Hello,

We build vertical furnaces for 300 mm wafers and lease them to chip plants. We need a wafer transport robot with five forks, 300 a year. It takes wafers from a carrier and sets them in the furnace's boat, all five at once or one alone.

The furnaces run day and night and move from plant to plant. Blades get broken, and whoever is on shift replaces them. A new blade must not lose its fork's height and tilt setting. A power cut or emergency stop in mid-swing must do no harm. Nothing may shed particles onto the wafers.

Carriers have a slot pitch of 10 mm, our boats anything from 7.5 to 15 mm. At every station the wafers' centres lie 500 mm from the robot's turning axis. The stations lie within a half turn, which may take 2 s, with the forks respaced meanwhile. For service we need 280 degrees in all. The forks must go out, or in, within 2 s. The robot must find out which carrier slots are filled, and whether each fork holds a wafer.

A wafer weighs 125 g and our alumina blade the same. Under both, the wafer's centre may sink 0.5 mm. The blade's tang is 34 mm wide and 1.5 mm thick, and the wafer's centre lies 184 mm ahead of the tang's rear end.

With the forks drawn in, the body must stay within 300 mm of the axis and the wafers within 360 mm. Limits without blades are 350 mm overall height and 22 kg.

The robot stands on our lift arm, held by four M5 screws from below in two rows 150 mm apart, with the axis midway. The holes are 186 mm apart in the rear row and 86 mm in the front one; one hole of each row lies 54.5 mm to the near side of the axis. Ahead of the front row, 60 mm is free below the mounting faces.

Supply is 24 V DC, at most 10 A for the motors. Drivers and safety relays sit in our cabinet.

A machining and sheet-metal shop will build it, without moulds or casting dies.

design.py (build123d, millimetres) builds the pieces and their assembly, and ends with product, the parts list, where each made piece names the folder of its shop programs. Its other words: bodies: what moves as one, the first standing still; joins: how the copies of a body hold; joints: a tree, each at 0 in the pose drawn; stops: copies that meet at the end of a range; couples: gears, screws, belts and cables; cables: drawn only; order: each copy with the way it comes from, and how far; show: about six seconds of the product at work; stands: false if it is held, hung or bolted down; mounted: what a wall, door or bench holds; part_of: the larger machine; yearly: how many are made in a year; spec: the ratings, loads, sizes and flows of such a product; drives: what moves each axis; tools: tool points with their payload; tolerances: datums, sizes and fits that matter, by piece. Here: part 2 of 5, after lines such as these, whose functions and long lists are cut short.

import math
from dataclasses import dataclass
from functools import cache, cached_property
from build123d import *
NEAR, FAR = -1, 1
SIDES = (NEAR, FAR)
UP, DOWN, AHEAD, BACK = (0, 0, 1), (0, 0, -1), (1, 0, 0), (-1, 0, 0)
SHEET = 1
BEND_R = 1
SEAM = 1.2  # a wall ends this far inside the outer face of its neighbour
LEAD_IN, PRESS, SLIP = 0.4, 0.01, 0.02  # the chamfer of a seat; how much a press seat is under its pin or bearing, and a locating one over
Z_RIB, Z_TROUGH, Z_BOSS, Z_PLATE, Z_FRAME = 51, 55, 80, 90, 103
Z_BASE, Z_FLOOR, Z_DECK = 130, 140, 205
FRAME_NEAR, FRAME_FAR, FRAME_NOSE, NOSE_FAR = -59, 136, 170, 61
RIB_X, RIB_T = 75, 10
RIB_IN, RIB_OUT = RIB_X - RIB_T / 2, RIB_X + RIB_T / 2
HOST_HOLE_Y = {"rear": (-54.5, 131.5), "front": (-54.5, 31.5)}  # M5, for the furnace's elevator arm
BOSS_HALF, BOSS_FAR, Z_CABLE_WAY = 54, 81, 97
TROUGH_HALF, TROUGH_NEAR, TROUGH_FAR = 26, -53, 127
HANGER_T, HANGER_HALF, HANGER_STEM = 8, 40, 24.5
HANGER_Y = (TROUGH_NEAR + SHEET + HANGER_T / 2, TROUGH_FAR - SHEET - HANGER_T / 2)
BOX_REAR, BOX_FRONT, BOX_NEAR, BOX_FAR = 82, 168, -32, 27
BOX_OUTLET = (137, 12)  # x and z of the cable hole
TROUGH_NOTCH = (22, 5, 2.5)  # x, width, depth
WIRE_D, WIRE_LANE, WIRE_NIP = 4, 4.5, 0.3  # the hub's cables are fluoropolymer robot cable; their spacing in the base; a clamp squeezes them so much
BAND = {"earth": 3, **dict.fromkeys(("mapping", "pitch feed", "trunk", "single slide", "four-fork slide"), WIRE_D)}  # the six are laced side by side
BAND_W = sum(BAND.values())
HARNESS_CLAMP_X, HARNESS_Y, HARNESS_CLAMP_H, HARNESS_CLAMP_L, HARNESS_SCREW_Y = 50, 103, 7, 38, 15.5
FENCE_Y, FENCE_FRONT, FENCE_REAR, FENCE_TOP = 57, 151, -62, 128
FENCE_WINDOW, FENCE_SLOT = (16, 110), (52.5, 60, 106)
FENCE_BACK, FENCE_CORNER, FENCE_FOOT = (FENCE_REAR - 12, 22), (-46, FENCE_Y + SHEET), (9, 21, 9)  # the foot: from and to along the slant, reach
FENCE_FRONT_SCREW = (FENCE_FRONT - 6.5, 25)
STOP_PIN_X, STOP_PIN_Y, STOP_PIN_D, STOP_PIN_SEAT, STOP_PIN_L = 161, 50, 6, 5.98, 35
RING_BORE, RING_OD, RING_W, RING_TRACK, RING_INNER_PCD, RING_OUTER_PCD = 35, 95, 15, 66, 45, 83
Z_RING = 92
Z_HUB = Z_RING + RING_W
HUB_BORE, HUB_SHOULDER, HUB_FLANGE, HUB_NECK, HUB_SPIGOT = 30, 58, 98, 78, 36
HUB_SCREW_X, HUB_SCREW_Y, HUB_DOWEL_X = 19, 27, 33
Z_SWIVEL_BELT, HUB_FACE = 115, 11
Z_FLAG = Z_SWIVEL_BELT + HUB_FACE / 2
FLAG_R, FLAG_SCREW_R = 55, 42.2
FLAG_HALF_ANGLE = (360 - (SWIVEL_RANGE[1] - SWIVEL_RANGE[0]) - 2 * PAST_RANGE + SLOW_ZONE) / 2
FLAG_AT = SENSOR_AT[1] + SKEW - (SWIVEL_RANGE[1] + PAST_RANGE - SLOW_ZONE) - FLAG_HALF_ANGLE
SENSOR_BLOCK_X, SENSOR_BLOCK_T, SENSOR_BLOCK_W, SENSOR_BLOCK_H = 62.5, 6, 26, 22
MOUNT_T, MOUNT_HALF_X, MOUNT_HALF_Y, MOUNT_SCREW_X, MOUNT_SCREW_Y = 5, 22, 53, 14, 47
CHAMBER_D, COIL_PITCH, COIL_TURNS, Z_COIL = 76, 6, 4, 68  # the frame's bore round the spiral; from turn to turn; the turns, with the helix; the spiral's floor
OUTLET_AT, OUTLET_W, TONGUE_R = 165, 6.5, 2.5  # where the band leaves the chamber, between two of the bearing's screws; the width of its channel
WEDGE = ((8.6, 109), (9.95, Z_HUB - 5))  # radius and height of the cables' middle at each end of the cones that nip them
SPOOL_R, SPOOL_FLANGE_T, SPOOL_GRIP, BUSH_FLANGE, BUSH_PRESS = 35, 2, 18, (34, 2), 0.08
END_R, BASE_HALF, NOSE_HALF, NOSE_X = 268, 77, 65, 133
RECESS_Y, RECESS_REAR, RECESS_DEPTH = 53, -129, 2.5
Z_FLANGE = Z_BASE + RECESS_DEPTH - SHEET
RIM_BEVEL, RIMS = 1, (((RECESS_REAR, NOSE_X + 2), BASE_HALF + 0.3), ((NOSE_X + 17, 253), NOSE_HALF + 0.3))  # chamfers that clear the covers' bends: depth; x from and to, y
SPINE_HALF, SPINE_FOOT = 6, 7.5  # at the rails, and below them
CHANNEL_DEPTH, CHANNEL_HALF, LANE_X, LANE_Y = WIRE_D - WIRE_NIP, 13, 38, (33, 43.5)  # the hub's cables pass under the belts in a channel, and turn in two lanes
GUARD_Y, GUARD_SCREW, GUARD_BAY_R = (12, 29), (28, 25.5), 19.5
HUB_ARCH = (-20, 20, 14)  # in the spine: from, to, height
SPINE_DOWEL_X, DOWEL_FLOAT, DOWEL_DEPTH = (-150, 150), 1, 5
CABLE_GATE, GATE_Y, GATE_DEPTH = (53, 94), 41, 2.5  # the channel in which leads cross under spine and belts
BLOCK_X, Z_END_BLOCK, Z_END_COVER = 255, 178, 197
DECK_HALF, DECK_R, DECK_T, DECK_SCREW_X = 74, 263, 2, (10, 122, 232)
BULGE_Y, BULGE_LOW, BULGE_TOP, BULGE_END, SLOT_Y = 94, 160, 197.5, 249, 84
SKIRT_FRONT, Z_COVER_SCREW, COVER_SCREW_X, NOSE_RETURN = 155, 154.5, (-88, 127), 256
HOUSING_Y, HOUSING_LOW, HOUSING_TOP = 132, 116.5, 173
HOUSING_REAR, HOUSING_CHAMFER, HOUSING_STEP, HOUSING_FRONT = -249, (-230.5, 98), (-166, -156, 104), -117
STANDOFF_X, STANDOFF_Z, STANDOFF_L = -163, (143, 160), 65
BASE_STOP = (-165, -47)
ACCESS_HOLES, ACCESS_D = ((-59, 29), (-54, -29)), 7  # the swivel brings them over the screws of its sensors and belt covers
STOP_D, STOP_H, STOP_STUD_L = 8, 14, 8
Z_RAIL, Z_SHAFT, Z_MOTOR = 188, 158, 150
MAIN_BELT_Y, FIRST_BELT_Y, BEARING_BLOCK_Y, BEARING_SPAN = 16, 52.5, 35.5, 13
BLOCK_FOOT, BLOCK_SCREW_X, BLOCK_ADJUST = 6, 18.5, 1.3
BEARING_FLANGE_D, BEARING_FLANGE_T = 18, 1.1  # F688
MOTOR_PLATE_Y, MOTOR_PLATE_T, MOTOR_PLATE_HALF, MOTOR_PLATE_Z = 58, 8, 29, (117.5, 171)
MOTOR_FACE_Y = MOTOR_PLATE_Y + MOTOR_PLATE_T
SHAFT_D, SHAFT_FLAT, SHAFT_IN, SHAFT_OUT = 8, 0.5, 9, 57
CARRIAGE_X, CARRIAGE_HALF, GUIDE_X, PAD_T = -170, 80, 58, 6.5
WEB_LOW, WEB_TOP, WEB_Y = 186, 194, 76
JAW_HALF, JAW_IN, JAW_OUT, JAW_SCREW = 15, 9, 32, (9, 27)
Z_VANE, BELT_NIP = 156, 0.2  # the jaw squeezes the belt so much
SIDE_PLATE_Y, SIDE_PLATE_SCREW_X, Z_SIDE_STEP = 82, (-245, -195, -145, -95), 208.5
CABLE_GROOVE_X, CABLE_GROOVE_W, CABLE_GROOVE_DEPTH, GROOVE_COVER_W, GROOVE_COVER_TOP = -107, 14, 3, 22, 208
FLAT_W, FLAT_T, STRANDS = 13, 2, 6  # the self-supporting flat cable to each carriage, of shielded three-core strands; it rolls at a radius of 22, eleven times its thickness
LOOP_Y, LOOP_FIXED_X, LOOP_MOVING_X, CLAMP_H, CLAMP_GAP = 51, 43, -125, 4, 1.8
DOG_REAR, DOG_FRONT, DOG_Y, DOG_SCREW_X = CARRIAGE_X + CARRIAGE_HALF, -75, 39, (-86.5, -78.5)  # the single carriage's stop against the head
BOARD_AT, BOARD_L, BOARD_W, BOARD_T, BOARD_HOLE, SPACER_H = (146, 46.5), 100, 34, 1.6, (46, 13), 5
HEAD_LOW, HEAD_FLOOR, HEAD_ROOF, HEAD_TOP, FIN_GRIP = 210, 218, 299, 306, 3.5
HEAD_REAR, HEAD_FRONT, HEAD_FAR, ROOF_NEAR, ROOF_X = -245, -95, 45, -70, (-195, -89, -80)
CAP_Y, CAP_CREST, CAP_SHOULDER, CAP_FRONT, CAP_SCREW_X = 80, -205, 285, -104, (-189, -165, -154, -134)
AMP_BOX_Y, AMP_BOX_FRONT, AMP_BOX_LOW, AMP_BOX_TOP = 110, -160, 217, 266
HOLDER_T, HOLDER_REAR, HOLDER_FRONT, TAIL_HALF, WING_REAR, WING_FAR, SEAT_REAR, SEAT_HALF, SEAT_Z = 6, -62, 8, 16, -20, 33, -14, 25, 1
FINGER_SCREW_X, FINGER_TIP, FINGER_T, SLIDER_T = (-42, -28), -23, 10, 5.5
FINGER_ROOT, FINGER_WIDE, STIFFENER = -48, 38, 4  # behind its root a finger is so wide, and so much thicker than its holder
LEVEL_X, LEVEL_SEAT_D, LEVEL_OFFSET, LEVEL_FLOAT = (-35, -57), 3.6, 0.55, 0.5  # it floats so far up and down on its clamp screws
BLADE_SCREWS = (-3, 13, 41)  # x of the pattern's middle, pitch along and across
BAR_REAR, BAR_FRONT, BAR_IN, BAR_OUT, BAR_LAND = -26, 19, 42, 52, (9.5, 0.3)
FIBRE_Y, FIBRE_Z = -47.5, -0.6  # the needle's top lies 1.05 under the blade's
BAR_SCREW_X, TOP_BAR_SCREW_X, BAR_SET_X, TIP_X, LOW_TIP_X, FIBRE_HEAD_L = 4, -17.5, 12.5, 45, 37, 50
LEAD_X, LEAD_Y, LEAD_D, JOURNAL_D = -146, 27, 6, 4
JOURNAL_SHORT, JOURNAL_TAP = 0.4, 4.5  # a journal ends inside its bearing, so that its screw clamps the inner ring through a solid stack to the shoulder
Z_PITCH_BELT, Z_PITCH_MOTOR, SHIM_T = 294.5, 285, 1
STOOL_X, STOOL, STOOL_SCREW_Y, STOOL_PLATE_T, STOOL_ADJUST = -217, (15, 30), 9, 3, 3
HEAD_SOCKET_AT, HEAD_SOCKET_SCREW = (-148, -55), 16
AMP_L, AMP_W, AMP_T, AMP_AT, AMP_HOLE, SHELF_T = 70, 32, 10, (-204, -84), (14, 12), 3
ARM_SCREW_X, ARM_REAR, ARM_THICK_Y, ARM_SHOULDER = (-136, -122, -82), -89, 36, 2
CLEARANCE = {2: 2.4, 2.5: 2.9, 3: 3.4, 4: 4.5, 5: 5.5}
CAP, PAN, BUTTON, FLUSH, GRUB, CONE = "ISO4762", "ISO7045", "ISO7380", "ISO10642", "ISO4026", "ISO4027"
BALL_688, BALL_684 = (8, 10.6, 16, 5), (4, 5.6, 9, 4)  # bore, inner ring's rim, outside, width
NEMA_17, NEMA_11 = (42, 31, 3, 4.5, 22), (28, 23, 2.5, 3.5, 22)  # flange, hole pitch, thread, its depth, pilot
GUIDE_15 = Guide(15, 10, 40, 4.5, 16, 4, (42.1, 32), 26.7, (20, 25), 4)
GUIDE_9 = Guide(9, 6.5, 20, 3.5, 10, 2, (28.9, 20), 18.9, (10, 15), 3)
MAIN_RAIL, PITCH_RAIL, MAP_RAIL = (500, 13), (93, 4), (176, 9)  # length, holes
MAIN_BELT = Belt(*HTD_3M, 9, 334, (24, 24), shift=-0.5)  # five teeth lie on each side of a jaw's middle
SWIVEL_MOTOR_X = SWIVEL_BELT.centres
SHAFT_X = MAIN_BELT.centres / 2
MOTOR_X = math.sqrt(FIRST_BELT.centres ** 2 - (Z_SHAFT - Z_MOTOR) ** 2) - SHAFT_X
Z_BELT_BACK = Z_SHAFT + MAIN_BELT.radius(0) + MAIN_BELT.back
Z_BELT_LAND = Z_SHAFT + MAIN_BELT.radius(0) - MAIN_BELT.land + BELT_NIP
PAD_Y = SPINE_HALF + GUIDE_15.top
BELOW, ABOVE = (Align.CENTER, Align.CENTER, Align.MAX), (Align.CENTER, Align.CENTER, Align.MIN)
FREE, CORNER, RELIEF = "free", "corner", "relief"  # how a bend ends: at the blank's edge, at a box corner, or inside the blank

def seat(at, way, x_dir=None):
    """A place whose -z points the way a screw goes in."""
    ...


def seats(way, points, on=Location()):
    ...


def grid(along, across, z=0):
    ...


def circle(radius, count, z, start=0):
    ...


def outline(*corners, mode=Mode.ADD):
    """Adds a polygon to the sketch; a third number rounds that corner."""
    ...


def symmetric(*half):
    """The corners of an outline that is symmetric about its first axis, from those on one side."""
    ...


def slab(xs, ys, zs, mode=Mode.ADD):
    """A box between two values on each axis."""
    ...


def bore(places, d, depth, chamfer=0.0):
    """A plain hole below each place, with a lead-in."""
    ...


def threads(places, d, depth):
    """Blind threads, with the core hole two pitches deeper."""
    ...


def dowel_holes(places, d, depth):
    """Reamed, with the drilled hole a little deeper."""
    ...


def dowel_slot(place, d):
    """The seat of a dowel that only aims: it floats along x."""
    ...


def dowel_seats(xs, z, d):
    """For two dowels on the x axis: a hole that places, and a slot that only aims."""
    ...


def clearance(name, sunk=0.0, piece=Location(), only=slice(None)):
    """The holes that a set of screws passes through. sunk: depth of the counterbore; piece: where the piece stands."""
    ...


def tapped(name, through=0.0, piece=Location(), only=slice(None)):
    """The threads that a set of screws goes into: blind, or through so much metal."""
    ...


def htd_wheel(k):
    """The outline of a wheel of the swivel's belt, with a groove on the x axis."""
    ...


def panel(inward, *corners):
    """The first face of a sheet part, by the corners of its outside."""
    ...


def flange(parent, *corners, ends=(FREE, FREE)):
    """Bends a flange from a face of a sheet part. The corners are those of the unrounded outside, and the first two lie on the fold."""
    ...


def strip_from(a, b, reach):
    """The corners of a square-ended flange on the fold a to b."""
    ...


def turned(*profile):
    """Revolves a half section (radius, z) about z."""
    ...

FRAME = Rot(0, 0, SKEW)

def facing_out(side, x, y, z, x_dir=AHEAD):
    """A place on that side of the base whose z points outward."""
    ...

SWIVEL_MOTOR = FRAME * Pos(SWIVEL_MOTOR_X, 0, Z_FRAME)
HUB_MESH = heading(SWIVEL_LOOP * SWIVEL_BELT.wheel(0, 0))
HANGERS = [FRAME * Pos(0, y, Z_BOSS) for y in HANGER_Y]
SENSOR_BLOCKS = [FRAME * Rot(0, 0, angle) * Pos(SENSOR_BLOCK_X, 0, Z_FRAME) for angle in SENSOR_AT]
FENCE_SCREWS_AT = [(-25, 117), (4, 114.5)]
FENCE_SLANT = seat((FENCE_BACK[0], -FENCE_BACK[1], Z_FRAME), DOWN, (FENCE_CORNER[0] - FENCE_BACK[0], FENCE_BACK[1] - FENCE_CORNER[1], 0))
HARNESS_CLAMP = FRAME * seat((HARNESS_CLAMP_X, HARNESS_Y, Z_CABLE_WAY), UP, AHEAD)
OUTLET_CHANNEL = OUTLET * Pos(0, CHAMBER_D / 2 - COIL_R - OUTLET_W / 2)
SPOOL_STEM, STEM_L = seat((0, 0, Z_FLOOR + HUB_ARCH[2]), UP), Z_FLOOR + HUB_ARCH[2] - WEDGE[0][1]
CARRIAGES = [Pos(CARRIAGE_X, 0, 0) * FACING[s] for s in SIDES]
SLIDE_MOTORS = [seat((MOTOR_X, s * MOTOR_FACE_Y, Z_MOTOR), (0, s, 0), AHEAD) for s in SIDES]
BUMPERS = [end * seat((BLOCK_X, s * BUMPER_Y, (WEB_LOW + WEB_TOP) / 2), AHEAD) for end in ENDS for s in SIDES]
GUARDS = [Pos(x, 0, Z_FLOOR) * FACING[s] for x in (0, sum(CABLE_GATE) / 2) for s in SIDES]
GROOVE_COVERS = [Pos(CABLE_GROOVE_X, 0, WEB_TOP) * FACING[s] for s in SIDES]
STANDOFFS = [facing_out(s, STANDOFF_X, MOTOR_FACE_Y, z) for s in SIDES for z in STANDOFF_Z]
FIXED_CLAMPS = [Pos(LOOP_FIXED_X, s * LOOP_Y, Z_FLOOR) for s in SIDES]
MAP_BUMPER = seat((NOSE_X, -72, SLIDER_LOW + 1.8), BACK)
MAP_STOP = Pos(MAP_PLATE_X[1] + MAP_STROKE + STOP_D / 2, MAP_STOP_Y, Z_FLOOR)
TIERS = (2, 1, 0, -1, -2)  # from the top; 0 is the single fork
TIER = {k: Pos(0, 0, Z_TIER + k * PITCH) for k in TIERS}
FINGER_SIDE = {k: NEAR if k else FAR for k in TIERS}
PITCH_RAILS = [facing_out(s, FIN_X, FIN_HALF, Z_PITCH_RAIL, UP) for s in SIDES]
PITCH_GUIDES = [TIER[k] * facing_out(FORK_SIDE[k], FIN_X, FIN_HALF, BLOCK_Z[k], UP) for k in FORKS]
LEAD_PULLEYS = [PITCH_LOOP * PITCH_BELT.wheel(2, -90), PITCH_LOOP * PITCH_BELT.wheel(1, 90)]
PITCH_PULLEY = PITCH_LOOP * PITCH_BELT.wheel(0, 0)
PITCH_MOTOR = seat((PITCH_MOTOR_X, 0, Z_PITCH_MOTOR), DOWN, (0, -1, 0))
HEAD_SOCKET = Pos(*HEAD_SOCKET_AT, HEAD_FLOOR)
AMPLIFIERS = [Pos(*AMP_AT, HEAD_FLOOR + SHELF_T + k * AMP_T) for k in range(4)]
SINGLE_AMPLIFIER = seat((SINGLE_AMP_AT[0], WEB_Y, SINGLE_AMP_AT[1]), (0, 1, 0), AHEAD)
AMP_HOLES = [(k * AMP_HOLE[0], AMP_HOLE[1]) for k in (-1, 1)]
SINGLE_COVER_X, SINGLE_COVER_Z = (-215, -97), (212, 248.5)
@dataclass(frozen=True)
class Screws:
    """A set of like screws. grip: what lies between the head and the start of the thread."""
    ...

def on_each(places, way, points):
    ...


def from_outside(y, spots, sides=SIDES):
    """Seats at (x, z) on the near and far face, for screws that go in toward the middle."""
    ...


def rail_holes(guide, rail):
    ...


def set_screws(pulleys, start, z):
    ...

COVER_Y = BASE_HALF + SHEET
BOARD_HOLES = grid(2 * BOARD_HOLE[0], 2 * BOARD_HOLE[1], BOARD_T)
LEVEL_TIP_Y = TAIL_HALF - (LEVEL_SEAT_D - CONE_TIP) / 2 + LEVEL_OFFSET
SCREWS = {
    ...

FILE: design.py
    "Journal screw": Screws(BUTTON, 2.5, 4, JOURNAL_SHORT, tuple(seat((LEAD_X, s * LEAD_Y, z), way) for s in SIDES for z, way in ((HEAD_FLOOR - BALL_684[3], UP), (HEAD_ROOF + BALL_684[3], DOWN)))),
    "Pitch rail screw": Screws(CAP, 3, 8, 3, on_each(PITCH_RAILS, DOWN, rail_holes(GUIDE_9, PITCH_RAIL))),
    "Slider screw": Screws(CAP, 3, 8, SLIDER_T, on_each(PITCH_GUIDES, DOWN, grid(*GUIDE_9.holes, GUIDE_9.top + SLIDER_T))),  # the block's thread is only 3 deep
    "Pitch pulley set screw": Screws(GRUB, 3, 3, 0, set_screws(LEAD_PULLEYS, JOURNAL_D / 2 - 0.3, 0) + set_screws([PITCH_PULLEY], 2, 0)),
    "Pitch motor screw": Screws(CAP, 2.5, 6, STOOL_PLATE_T, seats(DOWN, grid(NEMA_11[1], NEMA_11[1], STOOL_PLATE_T), PITCH_MOTOR)),
    "Stool screw": Screws(CAP, 4, 12, 3.5, seats(UP, [(STOOL_X, s * STOOL_SCREW_Y, HEAD_FLOOR - 3.5) for s in SIDES])),
    "Stool plate screw": Screws(CAP, 4, 12, STOOL_PLATE_T, seats(DOWN, [(STOOL_X, s * STOOL_SCREW_Y, Z_PITCH_MOTOR + STOOL_PLATE_T) for s in SIDES])),
    "Head socket screw": Screws(PAN, 3, 6, 2, seats(DOWN, [(0, s * HEAD_SOCKET_SCREW, 2) for s in SIDES], HEAD_SOCKET)),
    "Holder screw": Screws(CAP, 3, 16, FINGER_T, tuple(TIER[k] * facing_out(FINGER_SIDE[k], x, TAIL_HALF + FINGER_T, 0) for k in TIERS for x in FINGER_SCREW_X)),
    "Levelling screw": Screws(CONE, 3, 10, 0, tuple(TIER[k] * facing_out(FINGER_SIDE[k], x, LEVEL_TIP_Y + 10, 0) for k in TIERS for x in LEVEL_X)),
    "Bridge screw": Screws(CAP, 3, 12, 7, seats(DOWN, [(x, 0, HOLDER_T / 2 + 7) for x in (-41, -33)], TIER[2])),
    "Blade screw": Screws(FLUSH, 2.5, 5, 2, on_each([TIER[k] * Pos(BLADE_SCREWS[0], 0, 0) for k in TIERS], DOWN, grid(*BLADE_SCREWS[1:], SEAT_Z + 2))),
    "Sensor bar screw": Screws(CAP, 2, 6, 1.5, tuple(TIER[k] * facing_out(NEAR, TOP_BAR_SCREW_X if k == 2 else BAR_SCREW_X, BAR_IN + 1.5, 0) for k in TIERS)),
    "Fibre set screw": Screws(GRUB, 3, 3, 0, tuple(TIER[k] * facing_out(NEAR, BAR_SET_X, BAR_OUT, FIBRE_Z) for k in TIERS)),
    "Single arm screw": Screws(CAP, 3, 16, HOLDER_T + STIFFENER, seats(DOWN, [(x, (WEB_Y + SIDE_PLATE_Y) / 2, HOLDER_T / 2 + STIFFENER) for x in ARM_SCREW_X], TIER[0])),
    "Amplifier screw": Screws(CAP, 3, 50, 4 * AMP_T + SHELF_T, seats(DOWN, [(*hole, AMP_T) for hole in AMP_HOLES], AMPLIFIERS[-1])),
    "Single amplifier screw": Screws(CAP, 3, 16, AMP_T, seats(DOWN, [(*hole, AMP_T) for hole in AMP_HOLES], SINGLE_AMPLIFIER)),
    "Amplifier cover screw": Screws(BUTTON, 3, 4, SHEET, seats(UP, [(x, -103, AMP_BOX_LOW) for x in (-225, -190)])),
    "Hood screw": Screws(PAN, 3, 6, SHEET, from_outside(SHEET - ROOF_NEAR, [(x, 303) for x in (-143, -115)], [NEAR])),
    "Head cap screw": Screws(PAN, 3, 6, SHEET, seats(DOWN, [(x, -64, HEAD_TOP + SHEET) for x in CAP_SCREW_X])),
    "Head side screw": Screws(PAN, 3, 6, SHEET, from_outside(HEAD_FAR + SHEET, [(x, (HEAD_LOW + HEAD_FLOOR) / 2) for x in (-232, -130)], [FAR])),
    "Single cover screw": Screws(PAN, 3, 6, SHEET, seats((0, 1, 0), [(SINGLE_COVER_X[0] - 6, WEB_Y - SHEET, z) for z in (220, 241)])),
}


# ---------------------------------------------------------------- frame and swivel

def make_frame_plate():
    slope = Z_PLATE - Z_BOSS
    with BuildPart() as plate:
        with BuildSketch(Plane.XY.offset(Z_PLATE)):
            outline((-RIB_OUT, FRAME_NEAR), (FRAME_NOSE, FRAME_NEAR), (FRAME_NOSE, NOSE_FAR), (RIB_OUT, NOSE_FAR, 9), (RIB_OUT, FRAME_FAR), (-RIB_OUT, FRAME_FAR))
        extrude(amount=Z_FRAME - Z_PLATE)
        with BuildSketch(Plane.XZ.offset(-FRAME_NEAR)):  # the thick part that carries the bearing
            outline((-BOSS_HALF, Z_BOSS), (BOSS_HALF, Z_BOSS), (BOSS_HALF + slope, Z_PLATE), (-BOSS_HALF - slope, Z_PLATE))
        extrude(amount=FRAME_NEAR - BOSS_FAR)
        with BuildSketch(Plane.XY.offset(Z_PLATE)):  # the harness's way out of the trough
            outline((-RIB_IN, BOSS_FAR, 9), (RIB_OUT + 1, BOSS_FAR), (RIB_OUT + 1, FRAME_FAR + 1), (-RIB_IN, FRAME_FAR + 1))
        extrude(amount=Z_CABLE_WAY - Z_PLATE, mode=Mode.SUBTRACT)
        slab((-HANGER_HALF, HANGER_HALF), (HANGER_Y[1] - HANGER_T / 2, HANGER_Y[1] + HANGER_T / 2), (Z_BOSS, Z_CABLE_WAY))
        bore([Pos(0, 0, Z_FRAME)], RING_OD, Z_FRAME - Z_RING, LEAD_IN)
        with BuildSketch(Plane.XY.offset(Z_BOSS)) as chamber:  # for the harness's spiral, with the band's channel out of it; the band bends round the tongue between them
            Circle(CHAMBER_D / 2)
            with Locations(OUTLET_CHANNEL):
                Rectangle(BOSS_FAR, OUTLET_W, align=(Align.MIN, Align.CENTER))
            fillet(chamber.vertices().sort_by_distance((OUTLET_CHANNEL * Pos(CHAMBER_D / 4, -OUTLET_W / 2)).position)[0], TONGUE_R)
        extrude(amount=Z_RING - Z_BOSS, mode=Mode.SUBTRACT)
        with BuildSketch(Plane.XY.offset(Z_PLATE)), Locations((SWIVEL_MOTOR_X, 0)):
            RectangleRounded(NEMA_17[0] + 7, NEMA_17[0] + 3, 6)
        extrude(amount=Z_FRAME - Z_PLATE, mode=Mode.SUBTRACT)
        bore([Pos(STOP_PIN_X, s * STOP_PIN_Y, Z_FRAME) for s in SIDES], STOP_PIN_SEAT, Z_FRAME - Z_PLATE, LEAD_IN)
        for name in ("Rib screw", "Mount screw"):
            tapped(name, Z_FRAME - Z_PLATE, FRAME)
        tapped("Ring screw", Z_RING - Z_BOSS, FRAME)
        tapped("Harness clamp screw", Z_FRAME - Z_CABLE_WAY, FRAME)
        for name in ("Sensor block screw", "Belt cover screw", "Rear cover screw", "Hanger screw", "Box screw"):
            tapped(name, piece=FRAME)
    return plate.part


def rib(which, x, gate):
    with BuildPart() as bar:
        with BuildSketch(Plane.YZ.offset(x - RIB_T / 2)):
            outline((FRAME_NEAR, Z_RIB), (FRAME_FAR, Z_RIB), (FRAME_FAR, Z_PLATE), *gate, (FRAME_NEAR, Z_PLATE))
        extrude(amount=RIB_T)
        clearance("Rib screw", piece=FRAME)
        threads(seats(UP, [(x, y, Z_RIB) for y in HOST_HOLE_Y[which]]), 5, 10)
        if gate:
            tapped("Harness bracket screw", RIB_T, FRAME)
    return bar.part


def make_rear_rib():
    return rib("rear", -RIB_X, ())


def make_front_rib():
    low, far = Z_BOSS - 2, 117  # the harness's gate
    return rib("front", RIB_X, ((far, Z_PLATE), (far, low, 6), (BOSS_FAR, low, 6), (BOSS_FAR, Z_PLATE)))


def make_trough_hanger():
    with BuildPart() as hanger:
        with BuildSketch(Plane.XZ):
            half = [(HANGER_HALF, 0), (HANGER_HALF, -5), (HANGER_STEM, -5, 3.5), (HANGER_STEM, -20)]
            outline(*half, *((-c[0], *c[1:]) for c in reversed(half)))
        extrude(amount=HANGER_T / 2, both=True)
        clearance("Hanger screw", piece=HANGERS[0])
        tapped("Trough screw", HANGER_T, HANGERS[0])
    return hanger.part


def make_trough():
    low, high = Z_BOSS - 1, Z_BOSS + 5
    near, far = TROUGH_NEAR + SEAM, TROUGH_FAR - SEAM
    with BuildPart() as trough:
        bottom = panel(UP, *[(x, y, Z_TROUGH) for x, y in ((-TROUGH_HALF, TROUGH_NEAR), (TROUGH_HALF, TROUGH_NEAR), (TROUGH_HALF, TROUGH_FAR), (-TROUGH_HALF, TROUGH_FAR))])
        for y, top in ((TROUGH_NEAR, low + 0.5), (TROUGH_FAR, high)):
            wide = TROUGH_HALF - 1 + top - Z_TROUGH
            flange(bottom, (1 - TROUGH_HALF, y, Z_TROUGH), (TROUGH_HALF - 1, y, Z_TROUGH), (wide, y, top), (-wide, y, top), ends=(CORNER, CORNER))
        for s in SIDES:  # the sides rise at 45 degrees
            corners = [(near, Z_TROUGH), (far, Z_TROUGH), (far, high), (BOSS_FAR + 2, high), (BOSS_FAR + 2, low), (near, low)]
            flange(bottom, *[(s * (TROUGH_HALF + z - Z_TROUGH), y, z) for y, z in corners], ends=(CORNER, CORNER))
        with Locations(*[(k * TROUGH_NOTCH[0], TROUGH_NEAR, low + 0.5) for k in (-1, 1)]):
            Box(TROUGH_NOTCH[1], 2 * SHEET, TROUGH_NOTCH[2], align=BELOW, mode=Mode.SUBTRACT)
        clearance("Trough screw", piece=FRAME)
    return trough.part


def make_harness_clamp():
    """Grips the six cables in one row, where they leave the trough; a step presses the thinner earth lead."""
    edge = BAND_W / 2 + 0.25
    with BuildPart() as clamp:
        Box(10, HARNESS_CLAMP_L, HARNESS_CLAMP_H, align=ABOVE)
        slab((-5, 5), (-edge, edge), (0, BAND["earth"] - WIRE_NIP), Mode.SUBTRACT)
        slab((-5, 5), (-edge, BAND_W / 2 - BAND["earth"]), (0, WIRE_D - WIRE_NIP), Mode.SUBTRACT)
        clearance("Harness clamp screw", piece=HARNESS_CLAMP)
    return clamp.part


def wedge_r(z, side):
    """The radius at the height z of the spool's cone (side -1) or of the bush's (1)."""
    (r0, z0), (r1, z1) = WEDGE
    return round(r0 + (r1 - r0) * (z0 - z) / (z0 - z1) + side * (WIRE_D - WIRE_NIP) / 2, 1)


def make_harness_spool():
    """Turns with the base. Its cone wedges the cables into the bush, and their spiral lies on its flange."""
    (_, top), (_, waist), low = *WEDGE, Z_COIL - SPOOL_FLANGE_T
    core = wedge_r(waist, -1)
    with BuildPart() as spool:
        turned((0, low), (SPOOL_R - 1, low), (SPOOL_R, low + 1), (SPOOL_R, Z_COIL), (core, Z_COIL), (core, waist), (wedge_r(top, -1), top), (0, top))
        clearance("Spool screw", top - SPOOL_GRIP - low)
    return spool.part


def make_hub_bush():
    """Lines the hub's mouth, so that the cables touch only plastic where they begin to bend."""
    (_, top), (_, seat_z), r, rim = *WEDGE, (HUB_BORE + BUSH_PRESS) / 2, BUSH_FLANGE[0] / 2
    low, mouth = seat_z - BUSH_FLANGE[1], wedge_r(seat_z, 1)
    with BuildPart() as bush:
        turned((mouth + 1, low), (rim, low), (rim, seat_z), (r, seat_z), (r, top - 0.5), (r - 0.5, top), (wedge_r(top, 1), top), (mouth, seat_z))
    return bush.part


def make_motor_box():
    deep = (0, BOX_FAR - SHEET - BOX_NEAR, 0)
    with BuildPart() as box:
        wall = panel((0, 1, 0), *[(x, BOX_NEAR, z) for x, z in ((BOX_REAR, 0), (BOX_FRONT, 0), (BOX_FRONT, Z_PLATE - SHEET), (BOX_REAR, Z_PLATE - SHEET))])
        flange(wall, *strip_from((BOX_REAR, BOX_NEAR, 0), (BOX_FRONT, BOX_NEAR, 0), deep), ends=(CORNER, CORNER))
        for x in (BOX_REAR, BOX_FRONT):
            flange(wall, *strip_from((x, BOX_NEAR, SEAM), (x, BOX_NEAR, Z_PLATE - SHEET), deep), ends=(CORNER, CORNER))
        flange(wall, *strip_from((BOX_REAR + 12, BOX_NEAR, Z_PLATE - SHEET), (BOX_FRONT - 12, BOX_NEAR, Z_PLATE - SHEET), (0, -11, 0)), ends=(RELIEF, RELIEF))
        clearance("Box screw", piece=FRAME)
    return box.part


def make_motor_box_back():
    with BuildPart() as back:
        wall = panel((0, -1, 0), *[(x, BOX_FAR, z) for x, z in ((BOX_REAR, 0), (BOX_FRONT, 0), (BOX_FRONT, Z_PLATE - SHEET), (BOX_REAR, Z_PLATE - SHEET))])
        flange(wall, *strip_from((BOX_REAR, BOX_FAR, Z_PLATE - SHEET), (BOX_FRONT, BOX_FAR, Z_PLATE - SHEET), (0, 11, 0)))
        bore([facing_out(FAR, BOX_OUTLET[0], BOX_FAR, BOX_OUTLET[1])], 16, SHEET)
        clearance("Box screw", piece=FRAME)
    return back.part


def make_harness_bracket():
    low, y = Z_PLATE - 21, FRAME_FAR
    with BuildPart() as bracket:
        arm = panel((0, -1, 0), (RIB_OUT, y, low), (FRAME_NOSE - 5, y, low + 12), (FRAME_NOSE - 5, y, Z_PLATE), (RIB_OUT, y, Z_PLATE))
        flange(arm, *strip_from((RIB_OUT, y, low), (RIB_OUT, y, Z_PLATE), (0, -17, 0)))
        flange(arm, *strip_from((RIB_OUT + 8, y, Z_PLATE), (FRAME_NOSE - 5, y, Z_PLATE), (0, -7, 0)), ends=(RELIEF, FREE))
        with BuildSketch(Plane.XZ.offset(-y)), Locations((132, Z_PLATE - 7)), GridLocations(20, 1, 3, 1):  # for cable ties
            SlotOverall(6, 2.5)
        extrude(amount=SHEET, mode=Mode.SUBTRACT)
        clearance("Harness bracket screw", piece=FRAME)
    return bracket.part


def belt_cover(side):
    y, (window, sill), (slot_rear, slot_front, slot_low) = side * FENCE_Y, FENCE_WINDOW, FENCE_SLOT
    with BuildPart() as cover:
        corners = [(-31, Z_FRAME), (-window, Z_FRAME), (-window, sill), (window, sill), (window, Z_FRAME), (FENCE_FRONT, Z_FRAME), (FENCE_FRONT, FENCE_TOP),
                   (slot_front, FENCE_TOP), (slot_front, slot_low + 2), (slot_rear, slot_low + 2), (slot_rear, FENCE_TOP), (-31, FENCE_TOP)]
        wall = panel((0, -side, 0), *[(x, y, z) for x, z in corners])
        to_middle = (0, side * 0.25 - y, 0)
        front = flange(wall, *strip_from((FENCE_FRONT, y, Z_FRAME), (FENCE_FRONT, y, FENCE_TOP - SEAM), to_middle), ends=(FREE, CORNER))
        flange(wall, *strip_from((slot_front, y, FENCE_TOP), (FENCE_FRONT, y, FENCE_TOP), to_middle), ends=(FREE, CORNER))  # a roof keeps belt and pinion covered when the base swings away
        flange(wall, *strip_from((24, y, Z_FRAME), (46, y, Z_FRAME), (0, -side * 11, 0)), ends=(RELIEF, RELIEF))
        flange(front, *strip_from((FENCE_FRONT, side * 15, Z_FRAME), (FENCE_FRONT, side * 35, Z_FRAME), (-11, 0, 0)), ends=(RELIEF, RELIEF))
        clearance("Belt cover screw", piece=FRAME)
        bore([Pos(FENCE_FRONT_SCREW[0], side * FENCE_FRONT_SCREW[1], FENCE_TOP)], ACCESS_D, SHEET)  # for the driver
        bore([facing_out(side, x, FENCE_Y, z) for x, z in FENCE_SCREWS_AT], 4.2, SHEET)  # for clinch nuts
    return cover.part


def make_near_belt_cover():
    return belt_cover(NEAR)


def make_far_belt_cover():
    return belt_cover(FAR)

def make_rear_belt_cover():
    (rear, half), (corner, y), (window, sill), (heel, toe, reach) = FENCE_BACK, FENCE_CORNER, FENCE_WINDOW, FENCE_FOOT
    with BuildPart() as cover:
        corners = [(-half, Z_FRAME), (half, Z_FRAME), (half, FENCE_TOP), (-half, FENCE_TOP)]
        back = panel(AHEAD, *[(rear, v, z) for v, z in corners])
        for s in SIDES:
            notch = [(FENCE_SLANT * Pos(u, 0, z)).position for u, z in ((toe + SHEET, 0), (toe + SHEET, SHEET), (heel - SHEET, SHEET), (heel - SHEET, 0)) if s == NEAR]  # for the foot
            slant = flange(back, (rear, s * half, Z_FRAME), (rear, s * half, FENCE_TOP), (corner, s * y, FENCE_TOP), (corner, s * y, Z_FRAME), *notch)
            corners = [(corner, Z_FRAME), (corner, FENCE_TOP), (0, FENCE_TOP), (0, sill + 9), (9, sill + 9), (9, sill), (-window, sill), (-window, Z_FRAME)]
            flange(slant, *[(x, s * y, z) for x, z in corners])
            if s == NEAR:
                flange(slant, *[(FENCE_SLANT * Pos(u, v, SHEET)).position for u, v in ((heel, 0), (toe, 0), (toe, -reach), (heel, -reach))], ends=(RELIEF, RELIEF))
        clearance("Belt cover lap screw", piece=FRAME)
        clearance("Rear cover screw", piece=FRAME)
    return cover.part


def make_hub():
    """The hollow swivel shaft, with the 60 teeth of the HTD 5M belt."""
    low, r = Z_FLAG - HUB_FACE, HUB_BORE / 2
    pilot, spigot = RING_BORE / 2 - 0.01, HUB_SPIGOT / 2 - 0.01
    with BuildPart() as hub:
        turned((r, Z_HUB - 4.5), (r + 0.5, Z_HUB - 5), (pilot - 0.5, Z_HUB - 5), (pilot, Z_HUB - 4.5), (pilot, Z_HUB), (HUB_SHOULDER / 2, Z_HUB), (HUB_SHOULDER / 2, Z_HUB + 1),
               (HUB_FLANGE / 2, Z_HUB + 1), (HUB_FLANGE / 2, low), (HUB_NECK / 2, low), (HUB_NECK / 2, Z_BASE - 0.5), (HUB_NECK / 2 - 0.5, Z_BASE),
               (spigot, Z_BASE), (spigot, Z_BASE + 2.5), (spigot - 0.5, Z_BASE + 3), (r + 0.5, Z_BASE + 3), (r, Z_BASE + 2.5))
        with BuildSketch(Plane.XY.offset(low)):
            add(htd_wheel(0), rotation=HUB_MESH)
            Circle(HUB_SHOULDER / 2, mode=Mode.SUBTRACT)
        extrude(amount=HUB_FACE)
        clearance("Hub screw", Z_BASE - Z_HUB - 10)
        tapped("Base screw")
        tapped("Flag screw")
        dowel_holes([Pos(HUB_DOWEL_X, 0, Z_BASE)], 4 - PRESS, 6)
    return hub.part


def make_flag_ring():
    """The hub's upper belt flange. Its lobe darkens the plus or the minus sensor over the slow zone at that end, and both at the limit."""
    with BuildPart() as ring:
        with BuildSketch():
            Circle(FLAG_R)
            outline((0, 0), *[p[:2] for a in (-FLAG_HALF_ANGLE, FLAG_HALF_ANGLE) for p in circle(2 * FLAG_R, 1, 0, FLAG_AT + a)], mode=Mode.INTERSECT)
            Circle(HUB_FLANGE / 2)
            Circle(HUB_NECK / 2 + 0.2, mode=Mode.SUBTRACT)
        extrude(amount=SHEET)
        clearance("Flag screw", piece=Pos(0, 0, Z_FLAG))
    return ring.part


def make_motor_mount():
    with BuildPart() as mount:
        with BuildSketch():
            RectangleRounded(2 * MOUNT_HALF_X, 2 * MOUNT_HALF_Y, 3)
            with GridLocations(2 * MOUNT_SCREW_X, 2 * MOUNT_SCREW_Y, 2, 2):  # slots to tension the belt
                SlotOverall(CLEARANCE[4] + 4, CLEARANCE[4], mode=Mode.SUBTRACT)
        extrude(amount=MOUNT_T)
        bore([seat((0, 0, 0), UP)], NEMA_17[4] + 0.1, MOUNT_T, LEAD_IN)
        clearance("Gearhead screw", piece=SWIVEL_MOTOR)
    return mount.part


def make_sensor_block():
    with BuildPart() as block:
        slab((0, SENSOR_BLOCK_T), (-SENSOR_BLOCK_W / 2, SENSOR_BLOCK_W / 2), (0, SENSOR_BLOCK_H))
        clearance("Sensor block screw", piece=SENSOR_BLOCKS[0], only=slice(2))
        tapped("Sensor screw", SENSOR_BLOCK_T, SENSOR_BLOCKS[0], slice(2))
    return block.part


# ---------------------------------------------------------------- base

def make_base_plate():
    with BuildPart() as plate:
        with BuildSketch(Plane.XY.offset(Z_BASE)):
            notch = (MOTOR_X - MOTOR_PLATE_HALF - 1, MOTOR_X + MOTOR_PLATE_HALF + 1)
            outline(*symmetric((-END_R - 1, BASE_HALF), (notch[0], BASE_HALF), (notch[0], MOTOR_PLATE_Y + 1), (notch[1], MOTOR_PLATE_Y + 1), (notch[1], BASE_HALF),
                               (NOSE_X, BASE_HALF), (NOSE_X, NOSE_HALF, 3.2), (END_R + 1, NOSE_HALF)))
            Circle(END_R, mode=Mode.INTERSECT)
            with Locations(*[(MOTOR_X, s * (MOTOR_PLATE_Y + 4.5)) for s in SIDES]):  # the notches' corners are cleared for the motor plates
                SlotOverall(2 * MOTOR_PLATE_HALF + 14, 9, mode=Mode.SUBTRACT)
        extrude(amount=Z_FLOOR - Z_BASE)
        for s in SIDES:
            with BuildSketch(Plane.XY.offset(Z_BASE)):  # the side covers' flanges lie sunk
                outline((RECESS_REAR - 4, s * (BASE_HALF + 1)), (RECESS_REAR - 4, s * (RECESS_Y - 0.5), 3.5), (BLOCK_X + 2, s * (RECESS_Y - 0.5), 3.5), (BLOCK_X + 2, s * (BASE_HALF + 1)))
            extrude(amount=RECESS_DEPTH, mode=Mode.SUBTRACT)
            for xs, y in RIMS:
                with BuildSketch(Plane.YZ.offset(xs[0])), Locations((s * y, Z_BASE + RECESS_DEPTH)):
                    RegularPolygon(RIM_BEVEL, 4)
                extrude(amount=xs[1] - xs[0], mode=Mode.SUBTRACT)
                with Locations(*[(x, s * y, Z_BASE + RECESS_DEPTH) for x in xs]):
                    Cone(RIM_BEVEL, 0, RIM_BEVEL, align=ABOVE, mode=Mode.SUBTRACT)
        with BuildSketch(Plane.XY.offset(Z_FLOOR)), Locations(*[(-SHAFT_X, s * (FIRST_BELT_Y + 3.5)) for s in SIDES]):  # room for the large pulleys, and to slip their belts on
            RectangleRounded(30, 20, 3.5)
        extrude(amount=-2.5, mode=Mode.SUBTRACT)
        with BuildSketch(Plane.XY.offset(Z_FLOOR)):
            half = [(LANE_X, LANE_Y[1]), (LANE_X, LANE_Y[0]), (CHANNEL_HALF, LANE_Y[0])]
            outline(*symmetric(*((-x, y, 3.5) for x, y in reversed(half)), *((x, y, 3.5) for x, y in half)))
            Circle(HUB_BORE / 2 + 4.5)
        extrude(amount=-CHANNEL_DEPTH, mode=Mode.SUBTRACT)
        with BuildSketch(Plane.XY.offset(Z_FLOOR)), Locations((sum(CABLE_GATE) / 2, 0)):
            RectangleRounded(CABLE_GATE[1] - CABLE_GATE[0], 2 * GATE_Y, 3.5)
        extrude(amount=-GATE_DEPTH, mode=Mode.SUBTRACT)
        bore([seat((0, 0, Z_BASE), UP)], HUB_SPIGOT, 3.5, LEAD_IN)
        bore([Pos(0, 0, Z_FLOOR - CHANNEL_DEPTH)], HUB_BORE + 2, Z_FLOOR - Z_BASE, 1)
        dowel_slot(seat((HUB_DOWEL_X, 0, Z_BASE), UP, AHEAD), 4)  # the hub's spigot centres the base, and its dowel aims it
        chamfer(plate.edges(Select.LAST).group_by(Axis.Z)[0], LEAD_IN)
        dowel_seats(SPINE_DOWEL_X, Z_FLOOR, 4)
        clearance("Base screw", 5)
        clearance("Spine screw", 4.5)
        clearance("Mapping bracket screw", 6)
        for name in ("Flange screw", "Mapping rail screw", "Mapping sensor screw", "Earth screw", "Board screw", "Cable clamp screw"):
            tapped(name, Z_FLOOR - Z_BASE, only=slice(4) if name == "Cable clamp screw" else slice(None))
        tapped("Guard screw")
        tapped("Clip screw", only=slice(1))
        tapped("Bearing block screw", only=slice(4))
        tapped("Bearing block screw", Z_FLOOR - Z_BASE, only=slice(4, 8))
        tapped("Motor plate screw")
        tapped("Housing foot screw")
        bore([MAP_STOP], 4, Z_FLOOR - Z_BASE)
        threads([MAP_BUMPER], 3, 6)
        bore([seat((*BASE_STOP, Z_BASE), UP)], STOP_PIN_SEAT, Z_FLOOR - Z_BASE, LEAD_IN)
        bore([Pos(*at, Z_FLOOR) for at in ACCESS_HOLES], ACCESS_D, Z_FLOOR - Z_BASE)
    return plate.part


def make_spine():
    """The wall down the middle of the base that carries the deck, and each rail on a shoulder."""
    end = math.sqrt(END_R ** 2 - SPINE_FOOT ** 2)  # its corners touch the rolled end covers
    with BuildPart() as spine:
        with BuildSketch(Plane.XZ):
            arches = [c for a, b, high in (HUB_ARCH, (*CABLE_GATE, 8)) for c in ((a, Z_FLOOR), (a, Z_FLOOR + high, 6), (b, Z_FLOOR + high, 6), (b, Z_FLOOR))]
            outline((-end, Z_FLOOR), *arches, (end, Z_FLOOR), (end, Z_END_BLOCK - 4), (BLOCK_X, Z_END_BLOCK - 4, 3.5), (BLOCK_X, Z_DECK),
                    (-BLOCK_X, Z_DECK), (-BLOCK_X, Z_END_BLOCK - 4, 3.5), (-end, Z_END_BLOCK - 4))
        extrude(amount=SPINE_FOOT, both=True)
        for s in SIDES:
            slab((-end, end), (s * SPINE_HALF, s * SPINE_FOOT), (Z_RAIL - GUIDE_15.width / 2, Z_DECK), Mode.SUBTRACT)
        tapped("Rail screw", 2 * SPINE_HALF, only=slice(MAIN_RAIL[1]))
        tapped("Sensor screw", 2 * SPINE_FOOT, only=slice(6, 10))
        threads([SPOOL_STEM], 3, 7)
        for name in ("Spine screw", "End block screw", "End cover screw", "Deck screw"):
            tapped(name)
        dowel_holes(seats(UP, [(x, 0, Z_FLOOR) for x in SPINE_DOWEL_X]), 4 - PRESS, 6)
    return spine.part


def make_end_block():
    with BuildPart() as block:
        for radius, half, low, high in ((END_R - 0.5, NOSE_HALF - 3, Z_END_BLOCK, Z_END_COVER + 0.5), (END_R + SHEET, DECK_HALF - 2, Z_END_COVER + 0.5, Z_DECK)):
            with BuildSketch(Plane.XY.offset(low)):
                Circle(radius)
                outline(*symmetric((BLOCK_X, half), (2 * END_R, half)), mode=Mode.INTERSECT)
            extrude(amount=high - low)
        clearance("End block screw", END_R - BLOCK_X - 5)
        threads([b for b in BUMPERS[:2]], 3, 6)
    return block.part


def end_cover(half, rear):
    """Rolled to the base's end, with a short return at each side."""
    angle = math.asin((half - 5) / END_R)
    with BuildPart() as cover:
        with BuildSketch(Plane.XY.offset(Z_BASE)):
            for grow, mode in ((SHEET, Mode.ADD), (0, Mode.SUBTRACT)):
                r, y = END_R + grow, half + grow
                tangent, corner = (r * math.cos(angle), r * math.sin(angle)), ((r - y * math.sin(angle)) / math.cos(angle), y)
                with BuildLine(mode=Mode.PRIVATE) as line:
                    FilletPolyline((rear, y), corner, tangent, radius=BEND_R + grow)
                    ThreePointArc(tangent, (r, 0), (tangent[0], -tangent[1]))
                    FilletPolyline((tangent[0], -tangent[1]), (corner[0], -y), (rear, -y), radius=BEND_R + grow)
                    Line((rear, -y), (rear, y))
                make_face(line.edges(), mode=mode)
        extrude(amount=Z_END_COVER - Z_BASE)
        bore([p * Pos(0, 0, 1) for p in SCREWS["End cover screw"].seats[:2]], CLEARANCE[3], 3 * SHEET)
    return cover.part


def make_nose_cover():
    return end_cover(NOSE_HALF, NOSE_RETURN)


def make_tail_cover():
    return end_cover(BASE_HALF, BLOCK_X - 2)


def make_deck_panel():
    with BuildPart() as deck:
        with BuildSketch(Plane.XY.offset(Z_DECK)):
            Circle(DECK_R)
            outline(*symmetric((0.25, DECK_HALF), (2 * DECK_R, DECK_HALF)), mode=Mode.INTERSECT)
        extrude(amount=DECK_T)
        clearance("Deck screw")
    return deck.part


def upper_side_cover(side):
    y, lip_y, notch = side * BULGE_Y, side * BASE_HALF, HOUSING_FRONT + 1
    nose = (6, 14.5, 0) if side == NEAR else (9, -22, 0)  # the near end wall is shorter: the beam's leads pass between it and the nose cover
    with BuildPart() as cover:
        corners = [(-BULGE_END, HOUSING_TOP + 1), (notch, HOUSING_TOP + 1), (notch, BULGE_LOW), (BULGE_END, BULGE_LOW), (BULGE_END, BULGE_TOP), (-BULGE_END, BULGE_TOP)]
        face = panel((0, -side, 0), *[(x, y, z) for x, z in corners])
        flange(face, (-BULGE_END, y, BULGE_TOP), (BULGE_END, y, BULGE_TOP), (BULGE_END + 4, side * SLOT_Y, BULGE_TOP), (-BULGE_END - 4, side * SLOT_Y, BULGE_TOP), ends=(CORNER, CORNER))
        under = flange(face, (notch, y, BULGE_LOW), (BULGE_END, y, BULGE_LOW), (BULGE_END + 7, lip_y, BULGE_LOW), (notch, lip_y, BULGE_LOW), ends=(FREE, CORNER))
        flange(under, *strip_from((notch, lip_y, BULGE_LOW), (COVER_SCREW_X[1] + 6, lip_y, BULGE_LOW), (0, 0, -11)), ends=(FREE, RELIEF))
        for x, low, reach in ((BULGE_END, BULGE_LOW + SEAM, nose), (-BULGE_END, HOUSING_TOP + 1, (-6, -side * 14.5, 0))):  # the ends follow the base's curve
            flange(face, *strip_from((x, y, low), (x, y, BULGE_TOP - SEAM), reach), ends=(CORNER if x > 0 else FREE, CORNER))
        bore(from_outside(BASE_HALF, [(x, Z_COVER_SCREW) for x in COVER_SCREW_X], [side]), 4.2, SHEET)  # for clinch nuts
    return cover.part


def make_near_upper_cover():
    return upper_side_cover(NEAR)


def make_far_upper_cover():
    return upper_side_cover(FAR)


def lower_side_cover(side, start, high):
    """Its flange runs on to the nose, where a second wall closes the narrow front from start on."""
    y, nose, inner, top, front = side * COVER_Y, side * (NOSE_HALF + SHEET), side * RECESS_Y, BULGE_LOW - SHEET, NOSE_RETURN - 1
    with BuildPart() as cover:
        plan = [(RECESS_REAR, y), (SKIRT_FRONT, y), (SKIRT_FRONT, nose), (front, nose), (front, inner + side * 2), (front - 2, inner), (RECESS_REAR + 2, inner), (RECESS_REAR, inner + side * 2)]
        foot = panel(UP, *[(*p, Z_FLANGE) for p in plan])
        flange(foot, *strip_from((RECESS_REAR, y, Z_FLANGE), (SKIRT_FRONT, y, Z_FLANGE), (0, 0, top - Z_FLANGE)))
        flange(foot, *strip_from((start, nose, Z_FLANGE), (front, nose, Z_FLANGE), (0, 0, high - Z_FLANGE)), ends=(RELIEF, FREE))
        for name in ("Flange screw", "Side cover screw", "Housing foot screw"):
            clearance(name)
    return cover.part


def make_near_lower_cover():
    """It is open for the mapping slider."""
    return lower_side_cover(NEAR, 235, Z_FLOOR)


def make_far_lower_cover():
    return lower_side_cover(FAR, SKIRT_FRONT + SHEET, BULGE_LOW)


def motor_cover(side):
    (bend_x, bend_y), (step_rear, step_front, step_y) = HOUSING_CHAMFER, HOUSING_STEP
    y, inner, low, high = side * HOUSING_Y, side * (COVER_Y + 0.5), HOUSING_LOW + SEAM, HOUSING_TOP - SEAM
    with BuildPart() as cover:
        face = panel((0, -side, 0), *[(x, y, z) for x, z in ((bend_x, HOUSING_LOW), (step_front, HOUSING_LOW), (step_front, HOUSING_TOP), (bend_x, HOUSING_TOP))])
        plan = [(step_front, y), (bend_x, y), (HOUSING_REAR, side * bend_y), (HOUSING_REAR, inner)]
        flange(face, *[(*p, HOUSING_TOP) for p in (*plan, (step_front, inner))], ends=(FREE, CORNER))
        tongue = side * (MOTOR_FACE_Y + 1)
        plan += [(bend_x + 1, inner), (bend_x + 1, tongue), (step_rear, tongue), (step_rear, side * step_y), (step_front, side * step_y)]
        flange(face, *[(*p, HOUSING_LOW) for p in plan], ends=(CORNER, CORNER))
        slant = flange(face, (bend_x, y, low), (bend_x, y, high), (HOUSING_REAR, side * bend_y, high), (HOUSING_REAR, side * bend_y, low), ends=(CORNER, CORNER))
        flange(slant, *strip_from((HOUSING_REAR, side * bend_y, low), (HOUSING_REAR, side * bend_y, high), (0, inner - side * bend_y, 0)))
        flange(face, *strip_from((step_front, y, low), (step_front, y, Z_BASE - 0.5), (0, side * step_y - y, 0)), ends=(CORNER, RELIEF))
        clearance("Housing screw")
    return cover.part


def make_near_motor_cover():
    return motor_cover(NEAR)


def make_far_motor_cover():
    return motor_cover(FAR)


def lead_cover(side):
    """The front part of a rear housing, over the motor's lead."""
    step_rear, step_front, step_y = HOUSING_STEP
    y, inner, rear = side * (HOUSING_Y + SHEET), side * (COVER_Y + SHEET), step_front + 0.5
    lap = (STANDOFF_X - 5, STANDOFF_Z[0] - 5, STANDOFF_Z[1] + 5)
    with BuildPart() as cover:
        corners = [(rear, Z_BASE), (HOUSING_FRONT, Z_BASE), (HOUSING_FRONT, HOUSING_TOP), (rear, HOUSING_TOP), (rear, lap[2]), (lap[0], lap[2]), (lap[0], lap[1]), (rear, lap[1])]
        face = panel((0, -side, 0), *[(x, y, z) for x, z in corners])
        flange(face, *strip_from((rear, y, HOUSING_TOP), (HOUSING_FRONT, y, HOUSING_TOP), (0, inner - y, 0)), ends=(FREE, CORNER))
        plan = [(rear, y), (HOUSING_FRONT, y), (HOUSING_FRONT, inner), (step_rear, inner), (step_rear, side * (step_y - 1)), (rear, side * (step_y - 1))]
        flange(face, *[(*p, Z_BASE) for p in plan], ends=(FREE, CORNER))
        front = flange(face, *strip_from((HOUSING_FRONT, y, Z_BASE + SEAM), (HOUSING_FRONT, y, HOUSING_TOP - SEAM), (0, inner - y, 0)), ends=(CORNER, CORNER))
        flange(front, *strip_from((HOUSING_FRONT, inner, Z_BASE + SEAM), (HOUSING_FRONT, inner, Z_BASE + 12), (11, 0, 0)), ends=(FREE, RELIEF))
        clearance("Housing screw")
        clearance("Housing foot screw")
    return cover.part


def make_near_lead_cover():
    return lead_cover(NEAR)


def make_far_lead_cover():
    return lead_cover(FAR)


def make_lead_guard():
    """Lies over a channel, under a main belt, and holds the leads down. Its bay keeps the edge off the bends over the hub."""
    with BuildPart() as guard:
        with BuildSketch():
            with Locations((0, -sum(GUARD_Y) / 2)):
                RectangleRounded(2 * GUARD_SCREW[0] + 7, GUARD_Y[1] - GUARD_Y[0], 2)
            Circle(GUARD_BAY_R, mode=Mode.SUBTRACT)
        extrude(amount=SHEET)
        clearance("Guard screw", piece=GUARDS[0], only=slice(2))
    return guard.part


# ---------------------------------------------------------------- slides

def motor_plate(side):
    (low, top), rear, front = MOTOR_PLATE_Z, MOTOR_X - MOTOR_PLATE_HALF, MOTOR_X + MOTOR_PLATE_HALF
    wing, low = STANDOFF_X + 4, low + 0.5
    with BuildPart() as plate:
        with BuildSketch(Plane.XZ.offset(-side * (MOTOR_PLATE_Y + MOTOR_PLATE_T / 2))):
            outline((rear, low + 3), (rear + 3, low), (front - 3, low), (front, low + 3), (front, Z_FLOOR, 3.2), (wing, Z_FLOOR), (wing, top), (rear, top))
        extrude(amount=MOTOR_PLATE_T / 2, both=True)
        motor = SLIDE_MOTORS[side > 0]
        bore([motor * Rot(180, 0, 0)], NEMA_17[4] + 1, MOTOR_PLATE_T, LEAD_IN)
        clearance("Slide motor screw", MOTOR_PLATE_T - 4.5)
        clearance("Motor plate screw")
        bore(STANDOFFS, 3, MOTOR_PLATE_T)
    return plate.part


def make_near_motor_plate():
    return motor_plate(NEAR)


def make_far_motor_plate():
    return motor_plate(FAR)


def make_bearing_block():
    """One bore takes two flanged bearings."""
    axis, width = Z_SHAFT - Z_FLOOR, BEARING_SPAN - 2 * BEARING_FLANGE_T
    with BuildPart() as block:
        with BuildSketch(Plane.XZ):
            half = [(25, 0), (25, BLOCK_FOOT), (11, BLOCK_FOOT, 3.2), (11, axis + 7), (7, axis + 11)]
            outline(*half, *((-c[0], *c[1:]) for c in reversed(half)))
        extrude(amount=width / 2, both=True)
        bore([facing_out(s, 0, width / 2, axis) for s in SIDES], BALL_688[2] - PRESS, width, 0.3)
        with BuildSketch(), GridLocations(2 * BLOCK_SCREW_X, 1, 2, 1):  # slots: a drive shaft's tension the first belt, an idler's the main belt
            SlotOverall(CLEARANCE[3] + 2 * BLOCK_ADJUST, CLEARANCE[3])
        extrude(amount=BLOCK_FOOT, mode=Mode.SUBTRACT)
    return block.part


def shaft_flat(zs):
    slab((SHAFT_D / 2 - SHAFT_FLAT, SHAFT_D), (-SHAFT_D, SHAFT_D), zs, Mode.SUBTRACT)


def make_drive_shaft():
    """z = 0 is the middle of the main belt."""
    r, inner, outer = SHAFT_D / 2, SHAFT_IN - MAIN_BELT_Y, SHAFT_OUT - MAIN_BELT_Y
    with BuildPart() as shaft:
        turned((0, inner), (r - 0.5, inner), (r, inner + 0.5), (r, outer - 0.5), (r - 0.5, outer), (0, outer))
        shaft_flat((inner, BEARING_BLOCK_Y - BEARING_SPAN / 2 - 0.5 - MAIN_BELT_Y))
        shaft_flat((BEARING_BLOCK_Y + BEARING_SPAN / 2 + 0.5 - MAIN_BELT_Y, outer))
    return shaft.part


def make_idler_shaft():
    r, inner, head = SHAFT_D / 2, SHAFT_IN - MAIN_BELT_Y, BEARING_BLOCK_Y + BEARING_SPAN / 2 - MAIN_BELT_Y
    with BuildPart() as shaft:
        turned((0, inner), (r - 0.5, inner), (r, inner + 0.5), (r, head), (r + 1.2, head), (r + 1.2, head + 1.5), (r + 0.7, head + 2), (0, head + 2))
        shaft_flat((inner, head - BEARING_SPAN - 0.5))
    return shaft.part


def make_carriage():
    with BuildPart() as carriage:
        slab((-CARRIAGE_HALF, CARRIAGE_HALF), (-WEB_Y, -PAD_Y), (WEB_LOW, WEB_TOP))
        with Locations(*[(k * GUIDE_X, -PAD_Y - PAD_T / 2, Z_RAIL) for k in (-1, 1)]):
            Box(GUIDE_15.holes[0] + 10, PAD_T, GUIDE_15.block[1])
        with BuildSketch(Plane.XY.offset(WEB_LOW)):
            with Locations(*[(k * (CABLE_GROOVE_X - CARRIAGE_X), -WEB_Y) for k in (-1, 1)]):  # the leads rise here
                RectangleRounded(CABLE_GROOVE_W, 12, 3.5)
            with Locations((0, -LOOP_Y)):
                RectangleRounded(64, 24, 6)
        extrude(amount=WEB_TOP - WEB_LOW, mode=Mode.SUBTRACT)
        for place in CARRIAGES:  # drilled for either side
            clearance("Carriage screw", piece=place)
            tapped("Cable clamp screw", WEB_TOP - WEB_LOW, place, slice(4, 8))
            tapped("Groove cover screw", WEB_TOP - WEB_LOW, place)
        clearance("Jaw screw", piece=CARRIAGES[0])
        tapped("Side plate screw", piece=CARRIAGES[0], only=slice(4))
    return carriage.part


def make_belt_block():
    rail = SPINE_HALF + GUIDE_15.height + 1.5
    with BuildPart() as block:
        with BuildSketch(Plane.YZ):
            outline((-JAW_IN, Z_BELT_BACK), (-JAW_IN, Z_RAIL - 9), (-rail, Z_RAIL - 9), (-rail, WEB_LOW), (-JAW_OUT, WEB_LOW), (-JAW_OUT, Z_BELT_BACK))
        extrude(amount=JAW_HALF, both=True)
        clearance("Jaw screw", piece=CARRIAGES[0])
    return block.part


def make_belt_jaw():
    """Grips ten of the main belt's teeth from below; its vane cuts the beams of the home and limit sensors."""
    heel, vane, pitch = PAD_Y, SPINE_FOOT + 7, MAIN_BELT.pitch
    with BuildPart() as jaw:
        with BuildSketch(Plane.YZ):
            outline((-JAW_IN, Z_BELT_LAND), (-heel, Z_BELT_LAND), (-heel, Z_BELT_BACK), (-JAW_OUT, Z_BELT_BACK), (-JAW_OUT, Z_VANE - 1), (-vane, Z_VANE - 1),
                    (-vane, Z_VANE + 1), (-heel, Z_VANE + 1), (-heel, Z_VANE + 8), (-JAW_IN, Z_VANE + 8))
        extrude(amount=JAW_HALF, both=True)
        with BuildSketch(Plane.XY.offset(Z_BELT_LAND)), Locations((0, -JAW_IN)), GridLocations(pitch, 1, 2 * JAW_HALF // pitch, 1):
            SlotOverall(2 * (heel - JAW_IN), 1.8, rotation=90)
        extrude(amount=-1.3 - BELT_NIP, mode=Mode.SUBTRACT)
        tapped("Jaw screw", piece=CARRIAGES[0], only=slice(2))
    return jaw.part


def make_cable_clamp():
    """Its screws lie flush: the moving one passes 5 over the mapping drive."""
    with BuildPart() as clamp:
        Box(10, 30, CLAMP_H, align=ABOVE)
        Box(10, FLAT_W + 0.5, CLAMP_GAP, align=ABOVE, mode=Mode.SUBTRACT)
        clearance("Cable clamp screw", piece=FIXED_CLAMPS[0], only=slice(2))
    return clamp.part


def make_groove_cover():
    """Stands on a carriage, and shuts the flat cable into the side plate's groove where that passes the deck."""
    half, y = GROOVE_COVER_W / 2, -WEB_Y - SHEET / 2
    with BuildPart() as cover:
        foot = panel(UP, (-half, y, 0), (half, y, 0), (half, 15 - WEB_Y, 0), (-half, 15 - WEB_Y, 0))
        flange(foot, *strip_from((-half, y, 0), (half, y, 0), (0, 0, GROOVE_COVER_TOP - WEB_TOP)))
        clearance("Groove cover screw", piece=GROOVE_COVERS[0], only=slice(2))
    return cover.part


def make_slide_dog():
    """Stands in front of the head's bumper: a head that overtakes the single fork pushes it along."""
    with BuildPart() as dog:
        slab((DOG_REAR, DOG_FRONT), (DOG_Y - STOP_D / 2, WEB_Y), (HEAD_LOW, HEAD_FLOOR))
        tapped("Dog screw")
    return dog.part


def make_junction_board():
    with BuildPart() as board:
        with BuildSketch():
            Rectangle(BOARD_L, BOARD_W)
            with Locations(*[p[:2] for p in BOARD_HOLES]):
                Circle(1.6, mode=Mode.SUBTRACT)
        extrude(amount=BOARD_T)
    return board.part
